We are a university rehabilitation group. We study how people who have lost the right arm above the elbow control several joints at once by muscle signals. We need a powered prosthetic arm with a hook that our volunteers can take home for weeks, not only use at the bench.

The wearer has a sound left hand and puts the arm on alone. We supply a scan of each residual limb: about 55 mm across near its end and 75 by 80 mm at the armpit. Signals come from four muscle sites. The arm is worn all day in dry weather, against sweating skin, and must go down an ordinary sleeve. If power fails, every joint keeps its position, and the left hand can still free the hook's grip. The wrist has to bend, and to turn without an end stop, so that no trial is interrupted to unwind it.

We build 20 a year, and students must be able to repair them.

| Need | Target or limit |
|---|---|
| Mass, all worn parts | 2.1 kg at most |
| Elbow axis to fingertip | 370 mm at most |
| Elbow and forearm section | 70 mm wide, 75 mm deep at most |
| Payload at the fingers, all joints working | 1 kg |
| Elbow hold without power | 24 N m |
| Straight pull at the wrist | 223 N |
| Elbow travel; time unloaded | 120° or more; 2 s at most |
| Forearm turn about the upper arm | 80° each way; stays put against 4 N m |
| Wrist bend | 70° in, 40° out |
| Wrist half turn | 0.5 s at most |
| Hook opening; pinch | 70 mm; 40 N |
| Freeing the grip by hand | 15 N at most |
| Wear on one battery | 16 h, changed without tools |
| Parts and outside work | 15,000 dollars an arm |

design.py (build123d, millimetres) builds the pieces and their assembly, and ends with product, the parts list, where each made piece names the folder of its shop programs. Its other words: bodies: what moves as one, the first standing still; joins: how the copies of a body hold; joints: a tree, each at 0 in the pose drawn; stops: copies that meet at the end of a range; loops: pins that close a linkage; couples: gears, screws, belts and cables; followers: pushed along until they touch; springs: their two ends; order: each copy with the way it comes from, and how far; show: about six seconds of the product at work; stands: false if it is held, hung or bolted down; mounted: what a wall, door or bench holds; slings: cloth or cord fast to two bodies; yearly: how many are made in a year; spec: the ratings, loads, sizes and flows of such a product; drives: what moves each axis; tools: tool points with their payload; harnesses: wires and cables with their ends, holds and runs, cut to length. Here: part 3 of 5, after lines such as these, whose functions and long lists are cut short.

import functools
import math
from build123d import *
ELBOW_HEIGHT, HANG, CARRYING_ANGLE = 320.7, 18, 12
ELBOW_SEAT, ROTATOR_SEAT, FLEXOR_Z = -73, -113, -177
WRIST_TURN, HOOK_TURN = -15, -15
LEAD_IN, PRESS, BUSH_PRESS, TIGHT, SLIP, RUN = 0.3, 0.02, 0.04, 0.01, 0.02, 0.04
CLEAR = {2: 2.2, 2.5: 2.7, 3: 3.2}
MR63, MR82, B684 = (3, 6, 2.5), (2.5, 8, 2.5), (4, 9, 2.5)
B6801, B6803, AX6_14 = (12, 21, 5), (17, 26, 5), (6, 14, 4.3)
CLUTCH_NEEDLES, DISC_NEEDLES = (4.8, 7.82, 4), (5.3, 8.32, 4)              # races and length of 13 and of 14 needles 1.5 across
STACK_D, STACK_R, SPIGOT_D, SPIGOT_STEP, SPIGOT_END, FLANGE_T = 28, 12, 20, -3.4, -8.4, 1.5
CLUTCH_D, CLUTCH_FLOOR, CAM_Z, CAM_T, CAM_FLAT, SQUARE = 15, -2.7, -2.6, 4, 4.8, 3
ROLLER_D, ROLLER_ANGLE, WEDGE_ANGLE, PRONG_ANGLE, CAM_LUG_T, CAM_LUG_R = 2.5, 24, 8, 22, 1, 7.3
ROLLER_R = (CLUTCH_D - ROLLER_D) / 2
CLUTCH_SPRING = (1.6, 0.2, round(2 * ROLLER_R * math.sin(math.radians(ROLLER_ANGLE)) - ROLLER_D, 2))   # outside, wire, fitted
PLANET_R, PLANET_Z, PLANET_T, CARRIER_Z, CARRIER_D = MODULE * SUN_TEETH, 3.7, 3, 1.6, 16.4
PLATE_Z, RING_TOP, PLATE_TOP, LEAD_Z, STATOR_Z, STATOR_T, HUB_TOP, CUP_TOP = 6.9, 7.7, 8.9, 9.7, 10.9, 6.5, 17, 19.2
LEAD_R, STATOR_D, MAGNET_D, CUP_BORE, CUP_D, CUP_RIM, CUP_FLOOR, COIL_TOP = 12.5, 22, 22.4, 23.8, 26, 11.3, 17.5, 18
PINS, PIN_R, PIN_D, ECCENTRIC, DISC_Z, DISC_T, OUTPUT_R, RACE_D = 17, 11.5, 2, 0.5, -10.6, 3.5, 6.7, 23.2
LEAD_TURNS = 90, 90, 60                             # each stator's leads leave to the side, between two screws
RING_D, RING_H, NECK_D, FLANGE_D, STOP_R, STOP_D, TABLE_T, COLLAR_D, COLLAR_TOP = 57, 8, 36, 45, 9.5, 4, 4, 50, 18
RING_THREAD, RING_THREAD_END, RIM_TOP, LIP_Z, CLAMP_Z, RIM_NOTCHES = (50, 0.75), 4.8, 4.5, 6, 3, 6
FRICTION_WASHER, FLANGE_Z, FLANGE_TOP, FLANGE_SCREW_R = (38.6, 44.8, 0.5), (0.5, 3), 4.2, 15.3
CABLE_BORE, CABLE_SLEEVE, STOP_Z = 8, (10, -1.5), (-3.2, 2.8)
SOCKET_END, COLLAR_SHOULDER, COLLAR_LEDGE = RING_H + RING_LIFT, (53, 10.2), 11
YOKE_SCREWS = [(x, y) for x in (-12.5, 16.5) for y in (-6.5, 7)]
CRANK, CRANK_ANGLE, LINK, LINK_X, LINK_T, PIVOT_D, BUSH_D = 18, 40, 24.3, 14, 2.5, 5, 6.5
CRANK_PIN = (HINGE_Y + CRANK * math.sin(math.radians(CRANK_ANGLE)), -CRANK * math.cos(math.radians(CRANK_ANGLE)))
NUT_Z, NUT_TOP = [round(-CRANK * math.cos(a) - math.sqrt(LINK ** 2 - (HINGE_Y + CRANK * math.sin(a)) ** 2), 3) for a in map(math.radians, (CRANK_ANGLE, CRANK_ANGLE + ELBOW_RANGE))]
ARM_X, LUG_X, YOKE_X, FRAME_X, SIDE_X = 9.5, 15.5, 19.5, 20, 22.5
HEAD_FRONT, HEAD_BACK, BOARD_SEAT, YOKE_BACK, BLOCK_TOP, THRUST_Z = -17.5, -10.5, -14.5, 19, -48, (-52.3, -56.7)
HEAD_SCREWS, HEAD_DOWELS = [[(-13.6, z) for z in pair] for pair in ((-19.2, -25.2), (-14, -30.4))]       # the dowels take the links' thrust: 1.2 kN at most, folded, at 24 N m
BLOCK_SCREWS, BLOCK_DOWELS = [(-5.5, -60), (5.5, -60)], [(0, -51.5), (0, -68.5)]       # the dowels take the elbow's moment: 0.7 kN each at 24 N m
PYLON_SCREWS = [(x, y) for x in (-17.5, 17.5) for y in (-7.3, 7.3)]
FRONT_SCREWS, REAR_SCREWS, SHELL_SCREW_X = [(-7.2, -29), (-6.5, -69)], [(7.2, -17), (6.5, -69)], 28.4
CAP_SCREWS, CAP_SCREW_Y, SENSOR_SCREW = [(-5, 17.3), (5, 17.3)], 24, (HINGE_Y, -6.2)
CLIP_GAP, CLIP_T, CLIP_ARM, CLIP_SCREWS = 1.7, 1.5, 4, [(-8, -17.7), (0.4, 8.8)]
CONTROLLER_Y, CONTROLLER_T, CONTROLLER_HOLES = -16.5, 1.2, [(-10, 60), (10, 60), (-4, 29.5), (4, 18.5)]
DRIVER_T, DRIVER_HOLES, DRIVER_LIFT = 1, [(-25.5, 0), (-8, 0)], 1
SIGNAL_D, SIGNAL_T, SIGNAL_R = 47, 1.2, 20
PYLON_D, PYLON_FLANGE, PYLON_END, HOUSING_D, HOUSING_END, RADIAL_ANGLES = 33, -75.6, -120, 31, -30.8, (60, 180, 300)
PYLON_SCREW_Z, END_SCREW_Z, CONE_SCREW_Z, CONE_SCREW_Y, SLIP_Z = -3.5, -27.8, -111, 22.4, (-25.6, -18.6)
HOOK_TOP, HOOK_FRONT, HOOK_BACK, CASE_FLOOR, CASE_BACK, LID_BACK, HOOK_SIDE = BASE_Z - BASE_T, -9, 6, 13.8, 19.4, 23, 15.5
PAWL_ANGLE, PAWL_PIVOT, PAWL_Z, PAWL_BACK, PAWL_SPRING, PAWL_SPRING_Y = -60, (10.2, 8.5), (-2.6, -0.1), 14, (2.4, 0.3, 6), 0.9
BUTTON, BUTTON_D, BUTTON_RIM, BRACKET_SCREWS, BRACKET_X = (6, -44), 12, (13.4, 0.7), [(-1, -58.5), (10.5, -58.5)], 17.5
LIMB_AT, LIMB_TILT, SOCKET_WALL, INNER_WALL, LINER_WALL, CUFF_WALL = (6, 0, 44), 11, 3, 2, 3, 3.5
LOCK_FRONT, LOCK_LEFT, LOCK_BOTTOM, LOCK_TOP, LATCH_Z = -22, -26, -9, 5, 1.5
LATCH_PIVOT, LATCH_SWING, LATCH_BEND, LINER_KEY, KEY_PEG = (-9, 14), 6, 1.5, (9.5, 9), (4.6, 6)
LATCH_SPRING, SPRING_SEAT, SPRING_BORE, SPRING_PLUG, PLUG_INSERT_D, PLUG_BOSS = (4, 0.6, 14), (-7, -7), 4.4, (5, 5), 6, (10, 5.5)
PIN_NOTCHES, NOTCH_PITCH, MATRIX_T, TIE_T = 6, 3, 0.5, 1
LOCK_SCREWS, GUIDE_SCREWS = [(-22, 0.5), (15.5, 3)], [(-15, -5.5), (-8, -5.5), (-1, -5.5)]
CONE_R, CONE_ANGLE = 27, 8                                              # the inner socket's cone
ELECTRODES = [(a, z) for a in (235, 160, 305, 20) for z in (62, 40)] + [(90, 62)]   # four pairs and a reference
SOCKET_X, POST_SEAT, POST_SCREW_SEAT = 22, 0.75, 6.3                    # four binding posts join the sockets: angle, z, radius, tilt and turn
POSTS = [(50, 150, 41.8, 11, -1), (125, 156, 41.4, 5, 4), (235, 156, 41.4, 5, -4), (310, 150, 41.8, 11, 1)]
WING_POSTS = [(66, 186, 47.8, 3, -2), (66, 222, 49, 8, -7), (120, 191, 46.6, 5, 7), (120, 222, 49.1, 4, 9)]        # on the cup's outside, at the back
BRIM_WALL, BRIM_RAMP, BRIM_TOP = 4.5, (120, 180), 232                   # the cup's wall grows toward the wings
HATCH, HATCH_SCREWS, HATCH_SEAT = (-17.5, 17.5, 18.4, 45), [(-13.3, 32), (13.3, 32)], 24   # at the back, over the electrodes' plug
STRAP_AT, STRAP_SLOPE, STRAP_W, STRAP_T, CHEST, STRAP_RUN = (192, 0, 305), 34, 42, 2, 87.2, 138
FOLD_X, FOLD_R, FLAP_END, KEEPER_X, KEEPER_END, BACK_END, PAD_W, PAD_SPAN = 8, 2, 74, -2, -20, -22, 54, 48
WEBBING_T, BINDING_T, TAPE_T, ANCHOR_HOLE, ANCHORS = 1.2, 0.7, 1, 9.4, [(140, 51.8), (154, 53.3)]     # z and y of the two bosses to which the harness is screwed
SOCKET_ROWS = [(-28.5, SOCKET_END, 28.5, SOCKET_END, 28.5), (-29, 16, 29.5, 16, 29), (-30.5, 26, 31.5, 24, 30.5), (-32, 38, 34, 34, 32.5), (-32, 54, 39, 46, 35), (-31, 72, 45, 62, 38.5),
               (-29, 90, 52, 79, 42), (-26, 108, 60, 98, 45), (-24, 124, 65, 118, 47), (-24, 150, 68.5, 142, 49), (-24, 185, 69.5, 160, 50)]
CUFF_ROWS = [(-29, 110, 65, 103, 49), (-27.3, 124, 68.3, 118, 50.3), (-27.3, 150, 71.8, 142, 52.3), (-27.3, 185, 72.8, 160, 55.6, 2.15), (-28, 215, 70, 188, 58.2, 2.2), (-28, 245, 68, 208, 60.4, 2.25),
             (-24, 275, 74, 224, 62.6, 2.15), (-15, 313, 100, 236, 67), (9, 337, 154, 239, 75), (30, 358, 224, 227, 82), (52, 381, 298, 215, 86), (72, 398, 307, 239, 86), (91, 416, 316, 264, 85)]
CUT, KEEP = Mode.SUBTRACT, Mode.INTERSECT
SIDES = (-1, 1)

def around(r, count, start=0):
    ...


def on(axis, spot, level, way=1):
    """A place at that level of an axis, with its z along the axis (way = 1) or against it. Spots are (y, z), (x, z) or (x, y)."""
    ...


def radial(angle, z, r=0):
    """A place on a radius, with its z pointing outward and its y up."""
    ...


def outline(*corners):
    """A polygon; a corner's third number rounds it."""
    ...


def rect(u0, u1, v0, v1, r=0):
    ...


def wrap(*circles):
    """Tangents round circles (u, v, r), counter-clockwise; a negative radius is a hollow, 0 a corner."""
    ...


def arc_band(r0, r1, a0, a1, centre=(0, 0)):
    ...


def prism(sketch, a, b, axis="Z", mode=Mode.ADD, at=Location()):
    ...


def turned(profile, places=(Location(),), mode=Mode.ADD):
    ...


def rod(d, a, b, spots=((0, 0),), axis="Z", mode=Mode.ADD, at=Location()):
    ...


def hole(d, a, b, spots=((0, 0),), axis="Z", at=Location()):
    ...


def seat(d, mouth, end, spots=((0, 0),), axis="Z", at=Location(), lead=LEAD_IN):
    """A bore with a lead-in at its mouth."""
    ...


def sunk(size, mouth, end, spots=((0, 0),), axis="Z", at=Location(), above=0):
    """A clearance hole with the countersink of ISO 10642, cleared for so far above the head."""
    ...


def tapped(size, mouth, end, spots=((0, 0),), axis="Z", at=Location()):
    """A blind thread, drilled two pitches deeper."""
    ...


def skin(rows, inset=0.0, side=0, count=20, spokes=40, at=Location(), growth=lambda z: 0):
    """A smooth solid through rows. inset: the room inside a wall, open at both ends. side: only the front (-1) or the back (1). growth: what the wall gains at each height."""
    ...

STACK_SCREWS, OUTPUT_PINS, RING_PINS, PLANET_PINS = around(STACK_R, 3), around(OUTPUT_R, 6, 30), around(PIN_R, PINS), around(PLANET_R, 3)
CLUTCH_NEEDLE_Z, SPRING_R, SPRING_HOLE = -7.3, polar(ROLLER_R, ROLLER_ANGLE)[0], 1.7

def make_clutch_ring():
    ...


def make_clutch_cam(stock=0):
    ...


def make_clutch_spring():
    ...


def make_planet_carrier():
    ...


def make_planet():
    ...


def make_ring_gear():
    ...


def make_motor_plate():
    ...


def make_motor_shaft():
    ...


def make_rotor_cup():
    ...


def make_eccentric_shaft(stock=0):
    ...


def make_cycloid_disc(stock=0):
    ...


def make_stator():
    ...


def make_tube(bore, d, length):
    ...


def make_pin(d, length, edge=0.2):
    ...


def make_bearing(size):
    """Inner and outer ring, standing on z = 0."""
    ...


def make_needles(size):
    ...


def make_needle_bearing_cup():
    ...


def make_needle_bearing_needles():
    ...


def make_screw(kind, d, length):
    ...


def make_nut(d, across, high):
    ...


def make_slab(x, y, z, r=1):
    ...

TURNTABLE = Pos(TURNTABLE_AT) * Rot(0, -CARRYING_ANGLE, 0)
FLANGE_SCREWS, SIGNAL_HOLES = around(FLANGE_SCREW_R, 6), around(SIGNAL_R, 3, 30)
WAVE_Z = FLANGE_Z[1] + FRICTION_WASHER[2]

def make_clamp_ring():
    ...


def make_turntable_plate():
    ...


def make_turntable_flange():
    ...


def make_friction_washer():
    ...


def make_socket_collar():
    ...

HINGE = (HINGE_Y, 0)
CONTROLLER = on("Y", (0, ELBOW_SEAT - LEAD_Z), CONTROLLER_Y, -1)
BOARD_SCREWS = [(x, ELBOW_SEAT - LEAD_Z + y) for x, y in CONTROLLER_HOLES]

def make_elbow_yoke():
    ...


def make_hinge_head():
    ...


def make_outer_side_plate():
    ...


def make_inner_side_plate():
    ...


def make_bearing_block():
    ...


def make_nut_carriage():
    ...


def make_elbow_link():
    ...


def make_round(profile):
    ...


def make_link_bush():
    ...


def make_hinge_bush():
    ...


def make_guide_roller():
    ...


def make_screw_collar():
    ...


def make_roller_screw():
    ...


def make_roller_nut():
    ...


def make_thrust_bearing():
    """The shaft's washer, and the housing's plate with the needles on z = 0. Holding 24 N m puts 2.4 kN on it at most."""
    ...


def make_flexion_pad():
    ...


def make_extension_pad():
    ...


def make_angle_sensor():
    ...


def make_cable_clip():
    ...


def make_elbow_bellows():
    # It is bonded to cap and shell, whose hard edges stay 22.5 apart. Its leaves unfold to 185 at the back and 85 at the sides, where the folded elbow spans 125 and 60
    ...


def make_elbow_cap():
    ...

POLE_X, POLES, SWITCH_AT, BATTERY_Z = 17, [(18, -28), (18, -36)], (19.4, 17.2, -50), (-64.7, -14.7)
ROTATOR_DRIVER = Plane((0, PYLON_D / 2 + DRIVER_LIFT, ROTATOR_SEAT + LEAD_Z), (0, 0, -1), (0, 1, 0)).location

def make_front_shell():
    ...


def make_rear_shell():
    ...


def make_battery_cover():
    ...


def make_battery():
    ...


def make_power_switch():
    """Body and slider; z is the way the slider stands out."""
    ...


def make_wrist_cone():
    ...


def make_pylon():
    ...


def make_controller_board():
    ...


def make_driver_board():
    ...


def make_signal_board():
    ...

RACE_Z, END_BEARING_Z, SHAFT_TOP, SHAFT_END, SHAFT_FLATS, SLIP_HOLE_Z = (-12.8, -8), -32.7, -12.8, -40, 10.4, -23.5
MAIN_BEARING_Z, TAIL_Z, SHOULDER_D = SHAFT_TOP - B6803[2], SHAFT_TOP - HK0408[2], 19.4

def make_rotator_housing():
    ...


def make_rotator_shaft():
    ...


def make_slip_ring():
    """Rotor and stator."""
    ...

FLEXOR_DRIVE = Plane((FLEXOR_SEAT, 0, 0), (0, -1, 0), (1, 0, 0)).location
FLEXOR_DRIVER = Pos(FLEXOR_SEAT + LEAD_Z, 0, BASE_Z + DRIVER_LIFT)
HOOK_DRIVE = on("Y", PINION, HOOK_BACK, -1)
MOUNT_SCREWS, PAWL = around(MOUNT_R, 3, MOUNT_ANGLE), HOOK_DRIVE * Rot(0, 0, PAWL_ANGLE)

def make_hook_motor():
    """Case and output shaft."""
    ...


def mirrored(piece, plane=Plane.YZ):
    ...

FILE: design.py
def make_switch_bracket():
    with BuildPart() as part:
        prism(wrap((*BRACKET_SCREWS[0], 3), (*BRACKET_SCREWS[1], 3), (*BUTTON, 8), (-17, -40.5, 2), (-9, -49, -5)), HOOK_SIDE, BRACKET_X, "X")
        rod(4, BRACKET_X, BRACKET_X + 0.8, [(-17, -40.5)], "X")
        turned([(0, 0), (15.6, 0), (15.6, 1.6, 0.6), (0, 1.6)], [on("X", BUTTON, BRACKET_X)])       # bezel of the release button
        hole(BUTTON_RIM[0] + 0.3, HOOK_SIDE, BRACKET_X + BUTTON_RIM[1], [BUTTON], "X")
        hole(BUTTON_D + 0.3, HOOK_SIDE, 30, [BUTTON], "X")
        prism(rect(HOOK_BACK - 0.4, HOOK_BACK + 3.1, -53, BUTTON[1]), HOOK_SIDE, HOOK_SIDE + 0.7, "X", CUT)        # clears the pawl
        hole(2.4, HOOK_SIDE, BRACKET_X, BRACKET_SCREWS, "X")
    return part.part


# ---------------------------------------------------------------- socket, in the turntable's coordinates
LIMB = Pos(LIMB_AT) * Rot(0, LIMB_TILT, 0)
PATCH = Plane((-20.5, -25, 46), (0.72, -0.69, -0.1), (-0.69, -0.72, 0)).location * Rot(4, 0, 0)
CALIBRATOR = Plane((35.2, -10, 40), (0.3, 0.95, 0), (0.95, -0.3, 0)).location * Rot(21, 0, 0)
UMBRELLA = [(30, 14), (30, 16), (46, 16), (46, 17.5, LEAD_IN)]             # moulded into the liner's end
LINER_CAP, CAP_THREAD_END, UMBRELLA_HOLES = [(0, LOCK_TOP + 0.1), (36, LOCK_TOP + 0.1), (47, 9), (52, 12), (52, 14), *UMBRELLA, (0, UMBRELLA[-1][1])], 13.5, around(19.3, 8)
# The pin is a ratchet: its first notch catches 15 mm before home, and each push draws the limb in further. A notch short of home, the electrodes already meet their contacts
CATCHES = [LATCH_Z - 0.2 - NOTCH_PITCH * k for k in reversed(range(PIN_NOTCHES))]
PIN_TIP, ELECTRODE_PAD = CATCHES[0] - 4.3, (8, -0.9)
LINER_PIN = [(0, PIN_TIP), (1.6, PIN_TIP), (6, CATCHES[0] - 0.5), *[(d, z + up) for z in CATCHES for d, up in ((6, 0), (4, 0), (4, 1.3), (6, NOTCH_PITCH - 0.3))], (6, 12, 0.6), (0, 12)]
ELECTRODE = [(0, -5), (4, -4.8), (7.5, -4.1), (9.5, -3.2), (9.5, -3), (4, -3), (4, ELECTRODE_PAD[1]), ELECTRODE_PAD, (ELECTRODE_PAD[0], -0.25), (0, -0.25)]
CONTACT_STUD = [(0, -0.25), (2.2, -0.25, 0.2), (2.2, 0.1), (6, 0.1, 0.2), (6, 0.7), (3, 0.7), (3, INNER_WALL + 1.2, LEAD_IN), (0, INNER_WALL + 1.2)]      # its plunger is pressed in by 0.7


def cone_radius(z):
    return CONE_R + z * math.tan(math.radians(CONE_ANGLE))


def limb_row(z):
    """A round section of the inner socket, square to the limb."""
    r = cone_radius(z)
    left, right = [(LIMB * Pos(side * r, 0, z)).position for side in SIDES]
    return left.X, left.Z, right.X, right.Z, r


def electrode_places():
    """On the inner socket's inside, with z pointing outward."""
    return [LIMB * radial(a, z, cone_radius(z)) * Rot(CONE_ANGLE, 0, 0) * Pos(0, 0, -INNER_WALL) for a, z in ELECTRODES]


def post_places(posts, side=1):
    return [Pos(SOCKET_X, 0, 0) * radial(side * a, z, r) * Rot(tilt, side * turn, 0) for a, z, r, tilt, turn in posts]


POST_PLACES, WING_PLACES = post_places(POSTS), [place for side in SIDES for place in post_places(WING_POSTS, side)]
ANCHOR_PLACES = [on("Y", (SOCKET_X, z), y) for z, y in ANCHORS]
INNER_ROWS = [*[limb_row(z) for z in (14, 32, 50, 68, 80)], (-19.5, 152, 63.5, 142, 43.5), (-20.9, 185, 66.4, 160, 46.9), (-22.5, 215, 65.5, 176, 49)]
WING_ROWS = [(-23, 243, 63, 204, 51), (-19.5, 274, 68, 224, 53), (-10, 311, 100, 238, 58.5), (13, 334, 150, 243, 66.5), (33, 355, 215, 232, 73.5)]

WING_T, WING_SEAT, WING_SCREW_SEAT = 5, 1.3 - BRIM_WALL, 5.15              # the formed sheet stays a little thicker at its root
WING_EDGE = [(-12, 185, 6), (50, 171, 6), (50, 226, 20), (80, 258, 30), (108, 272, 18), (104, 312, 16), (42, 306, 30), (-12, 236, 40)]


def brim_growth(z):
    t = min(max((z - BRIM_RAMP[0]) / (BRIM_RAMP[1] - BRIM_RAMP[0]), 0), 1)
    return (BRIM_WALL - INNER_WALL) * t * t * (3 - 2 * t)


@functools.cache
def inner_skin(inset=0.0, side=0):
    return skin(INNER_ROWS + WING_ROWS, inset, side, 36, growth=lambda z: brim_growth(z) * (inset > 0))


@functools.cache
def outer_skin(inset=0.0):
    return skin(SOCKET_ROWS, inset, count=26)


def make_outer_socket():
    with BuildPart() as cradle:                                           # seat for the inner socket's end, open at the back for the loom
        turned([(2 * cone_radius(14) + 0.1, 14), (90, 14), (90, 21), (2 * cone_radius(21) + 0.1, 21, 0.6)], [LIMB])
        prism(rect(-9, 9, 0, 50), 0, 30, mode=CUT, at=LIMB)
    with BuildPart() as room:
        add(outer_skin(SOCKET_WALL))
        hole(70, 0, COLLAR_TOP)
        add(cradle.part, mode=CUT)
        for place in POST_PLACES:
            hole(11, INNER_WALL + 0.1, 8, at=place)
        for x, y in LOCK_SCREWS:                                          # brackets for the lock
            prism(rect(x - math.copysign(3.5, x), 2.5 * x, y - 4.5, y + 4.5, 2), LOCK_BOTTOM - 7, LOCK_BOTTOM, mode=CUT, at=LIMB)
        for x, z in HATCH_SCREWS:                                         # lugs for the hatch
            prism(rect(x - math.copysign(3, x), 3 * x, z - 3, z + 3, 2), HATCH_SEAT - 5, 50, "Y", CUT)
    with BuildPart() as hatchway:
        prism(rect(*HATCH, 4), HATCH_SEAT, 50, "Y")
        prism(rect(*HATCH[:3], HATCH_SCREWS[0][1] - 3.5, 4), 15, HATCH_SEAT, "Y")
    with BuildPart() as part:
        add(outer_skin())
        for place in (PATCH, CALIBRATOR):
            prism(rect(-5.3, 5.3, -9.3, 9.3, 1), -2.5, 0, at=place)
            prism(rect(-5.3, 5.3, -9.3, 9.3, 1), 0, 5, mode=CUT, at=place)
        add(room.part, mode=CUT)
        add(hatchway.part, mode=CUT)
        hole(1.7, HATCH_SEAT - 6, HATCH_SEAT, HATCH_SCREWS, "Y")
        seat(COLLAR_D + 0.2, COLLAR_SHOULDER[1], COLLAR_TOP + 1)
        hole(COLLAR_SHOULDER[0] + 0.3, 0, COLLAR_SHOULDER[1])
        prism(wrap((-8.5, 46, 9), (24, 40, 9), (28, 45, 8), (12, 80, -29)), -50, -12, "Y", CUT)        # window for the latch
        hole(1.7, LOCK_BOTTOM - 7, LOCK_BOTTOM, LOCK_SCREWS, at=LIMB)
        hole(4, -6, 1, at=CALIBRATOR)
        for place in POST_PLACES:
            hole(4.1, 0, POST_SEAT + 3.2, at=place)
            sunk(3, POST_SCREW_SEAT, 0, at=place, above=3)
        for place in ANCHOR_PLACES:
            rod(9, -5.5, 0, at=place)
            hole(4, -8, 0, at=place)
    return part.part


def make_socket_hatch():
    with BuildPart() as room:                                             # the electrodes' loom is plugged and unplugged through it, with the inner socket seated
        add(outer_skin(SOCKET_WALL))
        rod(6, HATCH_SEAT, 50, HATCH_SCREWS, "Y", CUT)
    with BuildPart() as part:
        prism(rect(*[edge + gap for edge, gap in zip(HATCH, (0.25, -0.25) * 2)], 3.75), HATCH_SEAT, 50, "Y")
        add(outer_skin(), mode=KEEP)
        add(room.part, mode=CUT)
        hole(2.5, 0, 50, HATCH_SCREWS, "Y")
        hole(4.6, HATCH_SEAT + 2, 50, HATCH_SCREWS, "Y")
    return part.part


def make_inner_socket():
    with BuildPart() as part:
        add(inner_skin())
        add(inner_skin(INNER_WALL), mode=CUT)
        prism(outline((-60, 0), (90, 0), (90, 164), (56, 170, 8), (55, BRIM_TOP, 6), (-60, BRIM_TOP)), -100, 100, "Y", KEEP)
        for place in electrode_places():
            hole(3.1, -1, 4, at=place)
            hole(6.2, -1, 0.7, at=place)
        for place in POST_PLACES:
            hole(4.1, -1, 4, at=place)
            hole(9.3, -4, POST_SEAT, at=place)
        for place in WING_PLACES:
            hole(4.1, -BRIM_WALL, 1, at=place)
            hole(9.3, -BRIM_WALL - 2, WING_SEAT, at=place)
    return part.part


@functools.cache
def make_back_wing():
    # 100 N at its tip spread it by 15 mm, and stress it with 25 MPa of the 50 that it bears, the cup with 27. Four binding posts keep the lap from peeling
    with BuildPart() as part:
        add(inner_skin(-WING_T, 1))
        add(inner_skin(0, 1), mode=CUT)
        prism(outline(*WING_EDGE), 0, 100, "Y", KEEP)
        for place in post_places(WING_POSTS):
            hole(CLEAR[3], -1, WING_T + 1, at=place)
    return part.part


def make_front_wing():
    return mirrored(make_back_wing(), Plane.XZ)


def make_binding_post():
    return make_round([(3, -0.8), (9, -0.8, LEAD_IN), (9, 0), (4, 0), (4, 3), (3, 3)])


def liner_body(inset, floor):
    with BuildPart(mode=Mode.PRIVATE) as part:
        add(inner_skin(inset))
        prism(rect(-90, 90, -90, 90), floor, 300, mode=KEEP, at=LIMB)
        prism(rect(-90, 400, -120, 120), LINER_TOP, 500, mode=CUT)
    return part.part


LINER_TOP, LINER_FLOOR, LINER_DISH, LINER_FACE = 160, (14, 21), 34, INNER_WALL + 0.05
TIE_BORE, TIE_Z = UMBRELLA[0][0] + 2 * MATRIX_T, (LINER_FLOOR[0] + MATRIX_T, UMBRELLA[1][1])
LINER_SEAT = LIMB * Pos(0, 0, LINER_FLOOR[0])                             # the liner's origin


def liner_room():
    """Where the limb goes, with a round end."""
    with BuildPart(mode=Mode.PRIVATE) as part:
        with BuildSketch(Plane(LIMB * Plane.XZ.location)):
            with BuildLine():
                dish = CenterArc((0, LINER_FLOOR[1] + LINER_DISH), LINER_DISH, -90, 60)
                Polyline(dish @ 1, (90, 60), (90, 200), (0, 200), dish @ 0)
            make_face()
        revolve(axis=Axis.Z.located(LIMB))
        add(liner_body(INNER_WALL + LINER_WALL, LINER_FLOOR[1] - 1), mode=KEEP)
    return part.part


def make_liner_matrix(pierced=True):
    # Its inlaid threads run lengthwise, and stretch 1% under 223 N. It is turned in and tied round the umbrella's neck, and the silicone is moulded into it
    with BuildPart() as worn:
        add(liner_body(LINER_FACE, LINER_FLOOR[0]))
        add(liner_body(LINER_FACE + MATRIX_T, LINER_FLOOR[0] + MATRIX_T), mode=CUT)
        rod(TIE_BORE, *TIE_Z, at=LIMB)
        hole(UMBRELLA[0][0], 0, 20, at=LIMB)
        for place in electrode_places() * pierced:                        # cut with a hot punch after moulding
            hole(ELECTRODE_PAD[0] + 1, ELECTRODE_PAD[1] - 0.5, 1, at=place)
    with BuildPart() as part:
        add(LINER_SEAT.inverse() * worn.part)
    return part.part


def make_matrix_tie():
    low, high = TIE_Z
    return make_round([(TIE_BORE, low), (TIE_BORE + 2 * TIE_T, low), (TIE_BORE + 2 * TIE_T, high), (TIE_BORE, high)])


def make_liner():
    with BuildPart() as umbrella:
        turned([(0, 13), (TIE_BORE + 2 * TIE_T, 13), (TIE_BORE + 2 * TIE_T, TIE_Z[1]), *UMBRELLA[2:], (0, UMBRELLA[-1][1])], [LIMB])
        hole(5, 0, 20, UMBRELLA_HOLES, at=LIMB)
    with BuildPart() as worn:
        add(liner_body(LINER_FACE + MATRIX_T, LINER_FLOOR[0] + MATRIX_T))
        add(liner_room(), mode=CUT)
        add(umbrella.part, mode=CUT)
        for place in electrode_places():
            hole(4, -4, 1, at=place)
    with BuildPart() as part:
        add(LINER_SEAT.inverse() * worn.part)
    return part.part


def make_liner_cap():
    with BuildPart() as part:
        turned(LINER_CAP)
        tapped(6, LINER_CAP[0][1], CAP_THREAD_END)
        hole(5, UMBRELLA[1][1], 20, UMBRELLA_HOLES)                       # the silicone keys through these
        seat(KEY_PEG[0] + 0.6, LINER_CAP[0][1], LOCK_TOP + KEY_PEG[1] + 1, [LINER_KEY], lead=1.9)      # over the last two notches the lock's peg turns each electrode onto its contact
    return part.part


def make_liner_pin():
    return make_round(LINER_PIN)


def make_electrode():
    return make_round(ELECTRODE)


def make_contact_stud():
    return make_round(CONTACT_STUD)


LATCH_X, LATCH_BACK, LATCH_FRONT, LATCH_LIP, LATCH_T, LATCH_EYE = (-13, 9), 18, LOCK_FRONT - 0.3, -3, 1, (7.6, (1.5, 0.9))
LATCH_EDGE = [(LATCH_X[0], -30), (LATCH_X[1], -30), (LATCH_X[1], 7), (-5, LATCH_BACK), (LATCH_X[0], LATCH_BACK)]
# The spring stands on a tongue of the latch, in a bore that a set screw shuts. It presses with 14 N, and 20 N when open: 9 to 12 N at the tab
SPRING_AXIS, SPRING_END = (SPRING_SEAT[1], LATCH_Z + LATCH_T / 2), SPRING_SEAT[0] - LATCH_SPRING[2]
LATCH_NOTCH = [(SPRING_SEAT[0] - back, SPRING_SEAT[1] + side * half) for side in SIDES for back, half in ((3, 1.2), (0, 1.2), (0, 2.5), (8, 2.5))[::side]]
LATCH_TAB = [(4.7, LATCH_FRONT - 2), (4.7, -27.5), (22.3, -20.2), (21.3, -17.9), (10.5, -22.4), (LATCH_X[1], -22.4), (LATCH_X[1], LATCH_FRONT - 2)]


def make_lock_body():
    slot = outline(*[(x, y + 0.4) for x, y in LATCH_EDGE])
    with BuildPart() as part:
        prism(outline((-18.5, LOCK_FRONT), (10.2, LOCK_FRONT), (16, -19.4), (19.5, -8, 5), (19.5, 13, 5), (-3, 20.5, 5), (-17, 20.5, 5), (LOCK_LEFT, 10, 5), (LOCK_LEFT, -11.5, 5)), LOCK_BOTTOM, LOCK_TOP)
        rod(PLUG_BOSS[0], LOCK_LEFT, LOCK_LEFT + PLUG_BOSS[1], [SPRING_AXIS], "X")
        for swing in (0, LATCH_SWING):
            prism(slot, LATCH_Z - 0.1, LATCH_Z + LATCH_T + 0.2, mode=CUT, at=Pos(LATCH_PIVOT) * Rot(0, 0, -swing) * Pos(LATCH_PIVOT).inverse())
        prism(rect(-17.5, LATCH_X[1], -30, LOCK_FRONT + 0.8), LATCH_LIP - 0.3, LATCH_Z, mode=CUT)                  # room for the latch's bend
        hole(SPRING_BORE, LOCK_LEFT, SPRING_SEAT[0] + 1, [SPRING_AXIS], "X")
        hole(PLUG_INSERT_D, LOCK_LEFT, SPRING_END, [SPRING_AXIS], "X")                                            # for a heat-set insert M5
        prism(rect(-17, 11, -13, 10, 3), LOCK_BOTTOM, -2, mode=CUT)
        turned([(0, PIN_TIP - 1.5), (9, PIN_TIP - 1.5, 1), (9, 0), (0, 0)])                                       # a well keeps the pin, and sweat, off the signal board
        seat(6.3, LOCK_TOP, PIN_TIP - 0.5, lead=1)
        turned([(0, 0), (KEY_PEG[0] + 3, 0), (KEY_PEG[0], 1.5), (*KEY_PEG, 1.6), (0, KEY_PEG[1])], [Pos(*LINER_KEY, LOCK_TOP)])
        hole(3 - BUSH_PRESS, LOCK_TOP - 10, LOCK_TOP, [LATCH_PIVOT])
        hole(2.5, LOCK_BOTTOM, LOCK_TOP, LOCK_SCREWS)
        hole(4.6, LOCK_BOTTOM + 2, LOCK_TOP, LOCK_SCREWS)
        hole(1.7, LOCK_FRONT, LOCK_FRONT + 6, GUIDE_SCREWS, "Y")
    return part.part


def make_latch():
    front = LATCH_FRONT
    with BuildPart() as part:
        prism(outline((LATCH_BACK, LATCH_Z), (front - 1, LATCH_Z, LATCH_BEND), (front - 1, LATCH_LIP), (front - 2, LATCH_LIP), (front - 2, LATCH_Z + LATCH_T, LATCH_BEND + LATCH_T),
                      (LATCH_BACK, LATCH_Z + LATCH_T)), *LATCH_X, "X")
        prism(outline(*LATCH_EDGE), LATCH_LIP, 4, mode=KEEP)
        hole(LATCH_EYE[0], 0, 4, [LATCH_EYE[1]])                          # its edge catches the liner's pin
        hole(CLEAR[3], 0, 4, [LATCH_PIVOT])                               # it swings, and so can't cock
        prism(outline(*LATCH_NOTCH), 0, 4, mode=CUT)
    return part.part


def make_latch_spring():
    return make_tube(LATCH_SPRING[0] - 2 * LATCH_SPRING[1], LATCH_SPRING[0], LATCH_SPRING[2])


def make_insert(size, length, d):
    return make_round([(size, -length), (d, -length), (d, 0), (size, 0)])


def make_latch_guide():
    with BuildPart() as part:
        prism(rect(LOCK_FRONT - 2, LOCK_FRONT, -8.5, LATCH_LIP - 0.2), -18, 2, "X")     # the latch's lip rides on it
        hole(2.5, -30, LOCK_FRONT, GUIDE_SCREWS, "Y")
    return part.part


def make_latch_tab():
    with BuildPart() as part:                                             # it lies inside the socket's skin; a press on its face only shuts the latch, a fingertip at its end opens it
        prism(outline(*LATCH_TAB), -5, 3.5)
        prism(rect(LATCH_TAB[0][0], LATCH_TAB[2][0], -5, 3.5, 0.8), -30, 0, "Y", KEEP)
    return part.part


def make_calibration_switch():
    with BuildPart() as part:
        add(make_slab(10, 18, 3))
        turned([(0, 3), (6, 3), (5, 4), (2.5, 4.5), (0, 4.5)])            # the key's dome
    return part.part


# ---------------------------------------------------------------- cuff and straps
STRAP = Pos(STRAP_AT) * Rot(0, STRAP_SLOPE, 0)
CUFF_EDGE = [(-60, 117), (90, 128), (90, 196), (64, 206, 10), (61, 236, 40), (67, 278, 30), (104, 320, 18), (146, 301, 60), (176, 287), (201, 325), (163, 349, 80), (122, 366, 60), (95, 371, 60), (30, 387), (-60, 387)]
ARMHOLE = [(20, 203), (28, 218), (41, 238)]                              # y, z: blunts the edge under the arm
SLEEVE_BAND = [(-24, 242), (-5, 204, 90), (66, 138), (62, 131), (48, 130), (-12, 188, 90), (-24, 212)]
CHEST_BAND = [(28, 346), (20, 354), (28, 362), (54, 364, 30), (118, 360, 60), (171, 323), (198, 319), (177, 289), (159, 307), (112, 349, 40), (80, 348, 60)]
# Takes the pull of chest strap and chest webbing down to the socket
BACK_BAND = [(9, 131), (35, 131), (35, 240, 90), (62, 300, 90), (104, 337, 20), (159, 307), (177, 289), (198, 319), (118, 360, 60), (54, 364, 30), (28, 362), (20, 354), (28, 346), (62, 338, 6), (9, 245, 90)]
HEM = [(-60, 117), (90, 128), (90, 132.5), (-60, 121.5)]
EDGE_BAND = [(62, 222), *CUFF_EDGE[4:9], (173, 293.4), (148, 305, 60), (103, 325.4, 22), (62.7, 280, 34), (56.5, 236, 44), (57.5, 222)]
SLEEVE_SEAM = [(12, 339), (48, 314, 60), (70.4, 290), (72.4, 292.4), (50, 316.4, 63), (13.6, 341.6)]
SHOULDER_EDGES = [(99, 352, 392, 64.5), (123, 352, 398, 75.5)]              # x, foot, crown and half span of the shoulder strap's edges
SHOULDER_TAIL, SHOULDER_LOOP = [(101, 353.4), (131, 329), (134, 333), (123, 353.4)], Plane((111, -70.8, 364), (24, -11, 0), (0, 0, 1)).location
# The side strap runs from its slide on the shoulder down the cuff's crown, and its end lifts off: x, z and the bend's radius
SIDE_STRAP, SIDE_STRAP_W = [(20.8, 348.5), (10, 337.4, 60), (-15.4, 316, 22), (-24.4, 273, 20), (-30.8, 261.5)], 20
SIDE_SLIDE = Pos(18.6, 0, 346.3) * Rot(0, -45, 0)
PAD_ARCH = (Pos(79, 0, 384) * Rot(0, -36, 0), 71.5, 34, 58, 4)            # crown, radius, width, half angle, thickness


def armhole():
    with BuildPart(mode=Mode.PRIVATE) as part:
        prism(outline(*ARMHOLE, *[(-y, z) for y, z in ARMHOLE[::-1]]), 45, 90, "X")
    return part.part


@functools.cache
def cuff_skin(depth, side):
    return skin(CUFF_ROWS, depth, side, 30)


def cuff_layer(edge, side, outer, inner=None):
    """What lies within that edge between two depths under the cuff's face."""
    with BuildPart(mode=Mode.PRIVATE) as part:
        add(cuff_skin(outer, side))
        if inner is not None:
            add(cuff_skin(inner, side), mode=CUT)
        prism(outline(*edge), -120, 120, "Y", KEEP)
        if inner is not None:
            add(armhole(), mode=CUT)
    return part.part


def make_cuff_front():
    return cuff_layer(CUFF_EDGE, -1, 0, CUFF_WALL)                        # nylon-faced neoprene, pressed to shape in place of darts


def anchored(layer, d):
    with BuildPart() as part:
        add(layer)
        for place in ANCHOR_PLACES:
            hole(d, -6, 4, at=place)
    return part.part


def make_cuff_back():
    return anchored(cuff_layer(CUFF_EDGE, 1, 0, CUFF_WALL), ANCHOR_HOLE)


def sewn_on(edge, side, thickness):
    return cuff_layer(edge, side, -thickness, 0)


def make_shoulder_strap():
    with BuildPart() as part:
        for thick, mode in ((1.5, Mode.ADD), (0, CUT)):
            loft([Plane.YZ.offset(x) * outline((-span - thick, foot + thick), (span + thick, foot + thick), (span + thick, crown + thick, 26 + thick), (-span - thick, crown + thick, 26 + thick))
                  for x, foot, crown, span in SHOULDER_EDGES], mode=mode)
    return part.part


def make_shoulder_loop():
    with BuildPart() as part:
        prism(rect(-15.5, 15.5, -2.4, 2.4, 2.2), -1, 1)
        prism(rect(-13.8, 13.8, -0.85, 0.85, 0.7), -1, 1, mode=CUT)
    return part.part


def make_side_strap():
    points = [Vector(p[:2]) for p in SIDE_STRAP]
    normals = [(b - a).normalized().cross(Vector(0, 0, 1)) for a, b in zip(points, points[1:])]
    lifted = [p + (a + b) * (WEBBING_T / (1 + a.dot(b))) for p, a, b in zip(points, normals[:1] + normals, normals + normals[-1:])]
    face = [(p.X, p.Y, *[r + WEBBING_T for r in bend[2:]]) for p, bend in zip(lifted, SIDE_STRAP)]
    with BuildPart() as part:
        prism(outline(*SIDE_STRAP, *face[::-1]), -SIDE_STRAP_W / 2, SIDE_STRAP_W / 2, "Y")
    return part.part


def make_side_slide():
    half = SIDE_STRAP_W / 2
    with BuildPart() as part:
        prism(rect(-8, 8, -half - 3, half + 3, 2.5), WEBBING_T, WEBBING_T + 2)
        for side in SIDES:
            prism(rect(side * 1.5, side * 5.5, -half - 0.5, half + 0.5, 1), 0, 4, mode=CUT)
    return part.part


def make_shoulder_pad():
    radius, width, angle, thick = PAD_ARCH[1:]
    with BuildPart() as part:
        prism(arc_band(radius - thick, radius, 90 - angle, 90 + angle, (0, -radius)), -width / 2, width / 2, "X")
    return part.part


FOLD_Y = -CHEST - STRAP_T - FOLD_R


def make_chest_strap():
    with BuildPart() as part:
        with BuildSketch():
            add(rect(BACK_END, STRAP_RUN, CHEST, CHEST + STRAP_T))
            add(arc_band(CHEST, CHEST + STRAP_T, -90, 90, (STRAP_RUN, 0)))
            add(rect(FOLD_X, STRAP_RUN, -CHEST - STRAP_T, -CHEST))
            add(arc_band(FOLD_R, FOLD_R + STRAP_T, 90, 270, (FOLD_X, FOLD_Y)))
            add(rect(FOLD_X, FLAP_END, FOLD_Y - FOLD_R - STRAP_T, FOLD_Y - FOLD_R))
        extrude(amount=STRAP_W / 2, both=True)
    return part.part


def make_loop_keeper():
    with BuildPart() as part:
        with BuildSketch():
            add(rect(KEEPER_END, KEEPER_X, -CHEST - STRAP_T, -CHEST))
            add(arc_band(FOLD_R, FOLD_R + STRAP_T, -90, 90, (KEEPER_X, FOLD_Y)))
            add(rect(KEEPER_END, KEEPER_X, FOLD_Y - FOLD_R - STRAP_T, FOLD_Y - FOLD_R))
        extrude(amount=STRAP_W / 2, both=True)
    return part.part


def make_strap_loop():
    with BuildPart() as part:
        prism(rect(KEEPER_X - 1.5, FOLD_X + 1.5, -STRAP_W / 2 - 4, STRAP_W / 2 + 4, 3), FOLD_Y - 1.3, FOLD_Y + 1.3, "Y")
        prism(rect(KEEPER_X + 1.5, FOLD_X - 1.5, -STRAP_W / 2 - 1, STRAP_W / 2 + 1, 1), FOLD_Y - 2, FOLD_Y + 2, "Y", CUT)
    return part.part


PAD_LAYERS = [(CHEST - 5, CHEST), (CHEST + STRAP_T, CHEST + STRAP_T + 3)]
LEATHER_TAB = [(62, -21), (112, -21), (128, -12), (128, 12), (116, 21), (62, 21)]


def make_leather_tab():
    with BuildPart() as part:
        prism(outline(*LEATHER_TAB), FOLD_Y - FOLD_R, FOLD_Y, "Y")
    return part.part


def pad_layer(r0, r1):
    with BuildPart() as part:
        prism(arc_band(r0, r1, -PAD_SPAN, PAD_SPAN), -PAD_W / 2, PAD_W / 2)
    return part.part


def make_armpit_pad():
    return pad_layer(*PAD_LAYERS[0])


def make_pad_cover():
    return pad_layer(*PAD_LAYERS[1])


def make_pad_binding():
    with BuildPart() as part:                                             # shuts pad and cover into a sleeve
        prism(arc_band(PAD_LAYERS[0][0], PAD_LAYERS[1][1], -PAD_SPAN, PAD_SPAN), PAD_W / 2, PAD_W / 2 + BINDING_T)
    return part.part


# ---------------------------------------------------------------- places
FOREARM = Pos(0, 0, ELBOW_HEIGHT) * Rot(0, HANG, 0)
UPPER = FOREARM * TURNTABLE
LOCK, SLING = UPPER * LIMB, UPPER * STRAP
ROTATOR = FOREARM * Pos(0, 0, ROTATOR_SEAT)
OUTPUT = ROTATOR * Rot(0, 0, WRIST_TURN)
WRIST = FOREARM * Pos(0, 0, FLEXOR_Z) * Rot(0, 0, WRIST_TURN)
FLEXOR, HOOK = WRIST * FLEXOR_DRIVE, WRIST * Rot(0, 0, HOOK_TURN)
GRIP = HOOK * HOOK_DRIVE
DRIVES = [FOREARM * on("Z", (0, 0), ELBOW_SEAT, -1), ROTATOR, FLEXOR]
CLUTCHES, STATORS = DRIVES + [GRIP], [d * Rot(0, 0, turn) for d, turn in zip(DRIVES, LEAD_TURNS)]
RELEASE, PUSH = HOOK * PAWL, HOOK * on("X", BUTTON, BRACKET_X)
CRANKS = [ROTATOR * Rot(0, 0, -WRIST_TURN * (PINS - 1)), FLEXOR]
CAMS = [DRIVES[0], *CRANKS, GRIP]
DISCS = [CRANKS[0] * Pos(ECCENTRIC, 0, DISC_Z) * Rot(0, 0, WRIST_TURN * PINS), FLEXOR * Pos(ECCENTRIC, 0, DISC_Z)]
LINKS = [FOREARM * on("X", CRANK_PIN, side * LINK_X - LINK_T / 2) * Rot(0, 0, math.degrees(math.atan2(NUT_Z - CRANK_PIN[1], -CRANK_PIN[0]))) for side in SIDES]
DRIVERS = [FOREARM * ROTATOR_DRIVER, WRIST * FLEXOR_DRIVER]
SWITCH = FOREARM * on("X", SWITCH_AT[1:], SWITCH_AT[0])
CLIPS = [FOREARM * Plane((-x, *spot), (0, *across), (-1, 0, 0)).location * Pos(-CLIP_ARM, 0, 0) for x, spot, across in zip((SIDE_X, YOKE_X), CLIP_SCREWS, ((1, 0), (0.6, -0.8)))]
MOTOR_BEARINGS = [d * Pos(0, 0, z) for d in DRIVES for z in (PLATE_Z, HUB_TOP - MR63[2])]
TAIL_BEARINGS, PAWL_SEAT = [d * Pos(0, 0, TAIL_Z) for d in DRIVES[1:]], RELEASE * on("X", (PAWL_SPRING_Y, sum(PAWL_Z) / 2), PAWL_BACK)
THRUST_BEARINGS = [FOREARM * on("Z", (0, 0), z, way) for z, way in zip(THRUST_Z, (1, -1))]
MAIN_BEARINGS = [ROTATOR * Pos(0, 0, MAIN_BEARING_Z), FLEXOR * Pos(0, 0, SPIGOT_END)]


def copies(piece, places):
    return [place * piece for place in places]


if __name__ == "__main__":
    mr63, mr82, b684, b6801, b6803 = [make_bearing(size) for size in (MR63, MR82, B684, B6801, B6803)]
    thrust, slip_ring, hook_motor, power_switch = make_thrust_bearing(), make_slip_ring(), make_hook_motor(), make_power_switch()
    hem = sewn_on(HEM, 1, BINDING_T)
    assembly = Compound(children=[
        UPPER * make_cuff_front(),  # Cuff front-1
        UPPER * make_cuff_back(),  # Cuff back-1
        UPPER * sewn_on(SLEEVE_BAND, -1, WEBBING_T),  # Sleeve webbing-1
        UPPER * sewn_on(CHEST_BAND, -1, WEBBING_T),  # Chest webbing-1
        UPPER * anchored(sewn_on(BACK_BAND, 1, WEBBING_T), CLEAR[3]),  # Back webbing-1
        UPPER * mirrored(hem, Plane.XZ),  # Front hem-1
        UPPER * hem,  # Back hem-1
        UPPER * sewn_on(EDGE_BAND, -1, BINDING_T),  # Edge binding-1
        UPPER * sewn_on(SLEEVE_SEAM, -1, BINDING_T),  # Seam tape-1
        *copies(make_insert(3, 4, 4), [UPPER * p for p in ANCHOR_PLACES]),  # Anchor insert
        *copies(make_tube(CLEAR[3], 9, 0.8), [UPPER * p * Pos(0, 0, WEBBING_T) for p in ANCHOR_PLACES]),  # Anchor washer
        *copies(make_screw("button", 3, 6), [UPPER * p * Pos(0, 0, WEBBING_T + 0.8) for p in ANCHOR_PLACES]),  # Anchor screw
        UPPER * make_shoulder_strap(),  # Shoulder strap-1
        UPPER * SHOULDER_LOOP * make_shoulder_loop(),  # Shoulder loop-1
        UPPER * cuff_layer(SHOULDER_TAIL, -1, -2 * WEBBING_T, -WEBBING_T),  # Shoulder tail-1
        UPPER * make_side_strap(),  # Side strap-1
        UPPER * SIDE_SLIDE * make_side_slide(),  # Side slide-1
        UPPER * PAD_ARCH[0] * make_shoulder_pad(),  # Shoulder pad-1
        SLING * make_chest_strap(),  # Chest strap-1
        SLING * make_loop_keeper(),  # Loop keeper-1
        SLING * make_strap_loop(),  # Strap loop-1
        SLING * make_leather_tab(),  # Leather tab-1
        SLING * on("Y", (112, 0), FOLD_Y) * make_slab(80, 23, TAPE_T),  # Hook tape-1
        SLING * on("Y", (STRAP_RUN - 55, 0), FOLD_Y + TAPE_T) * make_slab(110, 38, TAPE_T),  # Loop tape-1
        SLING * Pos(STRAP_RUN, 0, 0) * make_armpit_pad(),  # Armpit pad-1
        SLING * Pos(STRAP_RUN, 0, 0) * make_pad_cover(),  # Pad cover-1
        *copies(make_pad_binding(), [SLING * on("Z", (STRAP_RUN, 0), 0, s) for s in SIDES]),  # Pad binding
        UPPER * make_outer_socket(),  # Outer socket-1
        UPPER * make_inner_socket(),  # Inner socket-1
        UPPER * make_front_wing(),  # Front wing-1
        UPPER * make_back_wing(),  # Back wing-1
        *copies(make_binding_post(), [UPPER * p * Pos(0, 0, POST_SEAT) for p in POST_PLACES] + [UPPER * p * Pos(0, 0, WING_SEAT) for p in WING_PLACES]),  # Binding post
        *copies(make_screw("sunk", 3, 6), [UPPER * p * Pos(0, 0, POST_SCREW_SEAT) for p in POST_PLACES]),  # Post screw
        *copies(make_screw("button", 3, 8), [UPPER * p * Pos(0, 0, WING_SCREW_SEAT) for p in WING_PLACES]),  # Wing screw
        UPPER * make_socket_hatch(),  # Socket hatch-1
        *copies(make_screw("pan", 2.2, 6.5), [UPPER * on("Y", s, HATCH_SEAT + 2) for s in HATCH_SCREWS]),  # Hatch screw
        UPPER * LINER_SEAT * make_liner(),  # Liner-1
        UPPER * LINER_SEAT * make_liner_matrix(),  # Liner matrix-1
        LOCK * make_matrix_tie(),  # Matrix tie-1
        LOCK * make_liner_cap(),  # Liner cap-1
        LOCK * make_liner_pin(),  # Liner pin-1
        *copies(make_electrode(), [UPPER * p for p in electrode_places()]),  # Electrode
        *copies(make_contact_stud(), [UPPER * p for p in electrode_places()]),  # Contact stud
        LOCK * make_lock_body(),  # Lock body-1
        LOCK * make_latch(),  # Latch-1
        LOCK * Pos(*LATCH_PIVOT, LOCK_TOP - 10) * make_pin(3, 10, LEAD_IN),  # Latch pin-1
        LOCK * make_latch_tab(),  # Latch tab-1
        LOCK * make_latch_guide(),  # Latch guide-1
        LOCK * on("X", SPRING_AXIS, SPRING_SEAT[0], -1) * make_latch_spring(),  # Latch spring-1
        LOCK * on("X", SPRING_AXIS, LOCK_LEFT, -1) * make_insert(*SPRING_PLUG, PLUG_INSERT_D),  # Spring insert-1
        LOCK * on("X", SPRING_AXIS, LOCK_LEFT, -1) * make_screw("set", *SPRING_PLUG),  # Spring screw-1
        *copies(make_screw("pan", 2.2, 6.5), [LOCK * on("Y", s, LOCK_FRONT - 2, -1) for s in GUIDE_SCREWS] + [LOCK * Pos(*s, LOCK_BOTTOM + 2) for s in LOCK_SCREWS]),  # Lock screw
        UPPER * PATCH * make_slab(10, 18, 1.5),  # Loop patch-1
        UPPER * CALIBRATOR * make_calibration_switch(),  # Calibration switch-1
        UPPER * make_socket_collar(),  # Socket collar-1
        UPPER * Pos(0, 0, COLLAR_TOP) * make_signal_board(),  # Signal board-1

        *copies(make_screw("pan", 2, 4), [UPPER * Pos(*s, COLLAR_TOP + SIGNAL_T) for s in SIGNAL_HOLES] + [d * Pos(*s, DRIVER_T) for d in DRIVERS for s in DRIVER_HOLES]),  # Board screw

        UPPER * make_clamp_ring(),  # Clamp ring-1
        UPPER * radial(90, CLAMP_Z, RING_D / 2 - 0.2) * make_screw("set", 3, 5),  # Clamp screw-1
        UPPER * Pos(0, 0, WAVE_Z) * make_tube(39, 44.6, LIP_Z - WAVE_Z),  # Wave spring-1
        *copies(make_friction_washer(), [UPPER * Pos(0, 0, z) for z in (0, FLANGE_Z[1])]),  # Friction washer
        UPPER * make_turntable_flange(),  # Turntable flange-1
        *copies(make_screw("sunk", 2.5, 10), [UPPER * on("Z", s, FLANGE_Z[0], -1) for s in FLANGE_SCREWS]),  # Flange screw
        UPPER * make_turntable_plate(),  # Turntable plate-1
        UPPER * Pos(0, STOP_R, STOP_Z[0]) * make_pin(STOP_D, STOP_Z[1] - STOP_Z[0], 0.4),  # Stop pin-1
        *copies(make_screw("sunk", 3, 8), [UPPER * Pos(*s, -0.1) for s in YOKE_SCREWS]),  # Yoke screw
        FOREARM * make_elbow_yoke(),  # Elbow yoke-1
        FOREARM * make_elbow_cap(),  # Elbow cap-1
        FOREARM * make_elbow_bellows(),  # Elbow bellows-1
        *copies(make_screw("cap", 2, 8), [FOREARM * on("Y", s, CAP_SCREW_Y) for s in CAP_SCREWS]),  # Cap screw
        FOREARM * on("X", HINGE, 26) * make_pin(6, 2),  # Sensor magnet-1
        FOREARM * make_angle_sensor(),  # Angle sensor-1
        FOREARM * on("X", SENSOR_SCREW, 25.3) * make_screw("sunk", 2, 5),  # Sensor screw-1
        *copies(make_hinge_bush(), [FOREARM * on("X", HINGE, 0, s) for s in SIDES]),  # Hinge bush
        *copies(make_pin(PIVOT_D, 10, 0.5), [FOREARM * on("X", HINGE, s * SIDE_X, -s) for s in SIDES]),  # Hinge pin
        *copies(make_pin(PIVOT_D, 10, 0.5), [FOREARM * on("X", CRANK_PIN, s * YOKE_X, -s) for s in SIDES]),  # Crank pin
        FOREARM * make_hinge_head(),  # Hinge head-1
        FOREARM * on("Y", (0, -3.9), HEAD_FRONT + 1, -1) * make_flexion_pad(),  # Flexion pad-1
        FOREARM * Pos(0, 0, BLOCK_TOP) * make_extension_pad(),  # Extension pad-1
        FOREARM * make_outer_side_plate(),  # Outer side plate-1
        FOREARM * make_inner_side_plate(),  # Inner side plate-1
        *copies(make_screw("sunk", 2.5, 6), [FOREARM * on("X", p, s * SIDE_X, s) for s in SIDES for p in HEAD_SCREWS + BLOCK_SCREWS]),  # Frame screw
        *copies(make_pin(3, 8), [FOREARM * on("X", p, s * SIDE_X, -s) for s in SIDES for p in HEAD_DOWELS]),  # Frame dowel
        *copies(make_pin(3, 8), [FOREARM * on("X", p, s * SIDE_X, -s) for s in SIDES for p in BLOCK_DOWELS]),  # Block dowel
        *copies(make_cable_clip(), CLIPS),  # Cable clip
        *copies(make_screw("pan", 2, 4), [clip * Pos(CLIP_ARM, 0, CLIP_T) for clip in CLIPS]),  # Clip screw
        FOREARM * make_bearing_block(),  # Bearing block-1
        *copies(make_elbow_link(), LINKS),  # Elbow link
        *copies(make_link_bush(), [link * Pos(x, 0, 0) for link in LINKS for x in (0, LINK)]),  # Link bush
        FOREARM * Pos(0, 0, NUT_Z) * make_nut_carriage(),  # Nut carriage-1
        *copies(make_guide_roller(), [FOREARM * on("X", (0, NUT_Z), 0, s) for s in SIDES]),  # Guide roller
        FOREARM * Pos(0, 0, NUT_Z) * make_roller_nut(),  # Roller nut-1
        FOREARM * make_roller_screw(),  # Roller screw-1
        FOREARM * make_screw_collar(),  # Screw collar-1
        *copies(thrust[0], THRUST_BEARINGS),  # Thrust bearing shaft side
        *copies(thrust[1], THRUST_BEARINGS),  # Thrust bearing housing side
        THRUST_BEARINGS[1] * Pos(0, 0, AX6_14[2]) * make_nut(6, 10, 3),  # Thrust nut-1
        FOREARM * make_pylon(),  # Pylon-1
        *copies(make_screw("cap", 2.5, 8), [FOREARM * on("Z", s, PYLON_FLANGE, -1) for s in PYLON_SCREWS]),  # Pylon screw
        FOREARM * CONTROLLER * make_controller_board(),  # Controller board-1
        *copies(make_tube(2.2, 4, BOARD_SEAT - CONTROLLER_Y), [FOREARM * on("Y", s, BOARD_SEAT, -1) for s in BOARD_SCREWS]),  # Controller spacer
        *copies(make_screw("pan", 2, 6), [FOREARM * CONTROLLER * Pos(*s, CONTROLLER_T) for s in CONTROLLER_HOLES]),  # Controller screw
        *copies(make_driver_board(), DRIVERS),  # Driver board
        *copies(make_tube(2.2, 4, DRIVER_LIFT), [d * Pos(*s, -DRIVER_LIFT) for d in DRIVERS for s in DRIVER_HOLES]),  # Driver spacer
        FOREARM * make_front_shell(),  # Front shell-1
        FOREARM * make_rear_shell(),  # Rear shell-1
        *copies(make_screw("sunk", 2, 8), [FOREARM * on("X", p, s * SHELL_SCREW_X, s) for p in FRONT_SCREWS + REAR_SCREWS for s in SIDES] + [FOREARM * on("Y", (0, CONE_SCREW_Z), CONE_SCREW_Y)]),  # Shell screw
        FOREARM * make_wrist_cone(),  # Wrist cone-1
        FOREARM * make_battery(),  # Battery-1
        FOREARM * make_battery_cover(),  # Battery cover-1
        *copies(make_slab(6, 4, 4.5, 0.5), [FOREARM * on("X", spot, POLE_X) for spot in POLES]),  # Battery contact
        SWITCH * power_switch[0],  # Power switch-1
        SWITCH * Pos(0, 1.75, 3) * power_switch[1],  # Power slider-1

        *copies(make_clutch_ring(), DRIVES),  # Clutch ring
        *copies(make_needles(CLUTCH_NEEDLES), [d * Pos(0, 0, CLUTCH_NEEDLE_Z) for d in DRIVES]),  # Clutch needles
        *copies(make_clutch_cam(), [d * Pos(0, 0, CAM_Z) for d in CAMS]),  # Clutch cam
        *copies(make_pin(ROLLER_D, CAM_T), [d * Pos(*s, CAM_Z) for d in CAMS for side in SIDES for s in around(ROLLER_R, 3, side * ROLLER_ANGLE)]),  # Clutch roller
        *copies(make_clutch_spring(), [d * Rot(0, 0, 120 * k) * on("Y", (SPRING_R, CAM_Z + CAM_T / 2), -CLUTCH_SPRING[2] / 2) for d in CAMS for k in range(3)]),  # Clutch spring
        *copies(make_planet_carrier(), DRIVES),  # Planet carrier
        *copies(make_pin(PIN_D + TIGHT, 5), [d * Pos(*s, CARRIER_Z + 0.1) for d in DRIVES for s in PLANET_PINS]),  # Planet pin
        *copies(make_planet(), [d * Pos(*s, PLANET_Z) for d in DRIVES for s in PLANET_PINS]),  # Planet
        *copies(make_ring_gear(), DRIVES),  # Ring gear
        *copies(make_motor_plate(), DRIVES),  # Motor plate
        *copies(make_screw("cap", 2, 12), [d * Pos(*s, PLATE_TOP) for d in DRIVES for s in STACK_SCREWS]),  # Stack screw
        *copies(mr63[0], MOTOR_BEARINGS),  # Motor bearing inner
        *copies(mr63[1], MOTOR_BEARINGS),  # Motor bearing outer
        *copies(make_motor_shaft(), DRIVES),  # Motor shaft
        *copies(make_stator(), STATORS),  # Stator
        *copies(make_tube(MAGNET_D, CUP_BORE - RUN, CUP_FLOOR - CUP_RIM), [d * Pos(0, 0, CUP_RIM) for d in DRIVES]),  # Magnet ring
        *copies(make_tube(3.05, 3.9, 0.5), [d * Pos(0, 0, HUB_TOP) for d in DRIVES]),  # Rotor shim
        *copies(make_rotor_cup(), DRIVES),  # Rotor cup
        *copies(make_eccentric_shaft(), CRANKS),  # Eccentric shaft
        *copies(make_cycloid_disc(), DISCS),  # Cycloid disc
        *copies(make_needles(DISC_NEEDLES), [d * Pos(0, 0, -DISC_NEEDLES[2] / 2) for d in DISCS]),  # Disc needles
        *copies(make_needle_bearing_cup(), TAIL_BEARINGS),  # Tail cup
        *copies(make_needle_bearing_needles(), TAIL_BEARINGS),  # Tail needles
        *copies(make_pin(PIN_D, 4), [d * Pos(*s, DISC_Z - 2) for d in DRIVES[1:] for s in RING_PINS]),  # Ring roller
        *copies(b6803[0], MAIN_BEARINGS),  # Main bearing inner
        *copies(b6803[1], MAIN_BEARINGS),  # Main bearing outer

        ROTATOR * make_rotator_housing(),  # Rotator housing-1
        *copies(make_screw("sunk", 2, 5), [ROTATOR * radial(a, PYLON_SCREW_Z, PYLON_D / 2) for a in RADIAL_ANGLES]),  # Housing screw
        OUTPUT * make_rotator_shaft(),  # Rotator shaft-1
        *copies(make_pin(PIN_D + TIGHT, 6), [OUTPUT * Pos(*s, SHAFT_TOP - 3) for s in OUTPUT_PINS]),  # Rotator pin
        OUTPUT * slip_ring[0],  # Slip ring rotor-1
        ROTATOR * slip_ring[1],  # Slip ring stator-1
        ROTATOR * Pos(0, 0, END_BEARING_Z) * b6801[0],  # End bearing inner-1
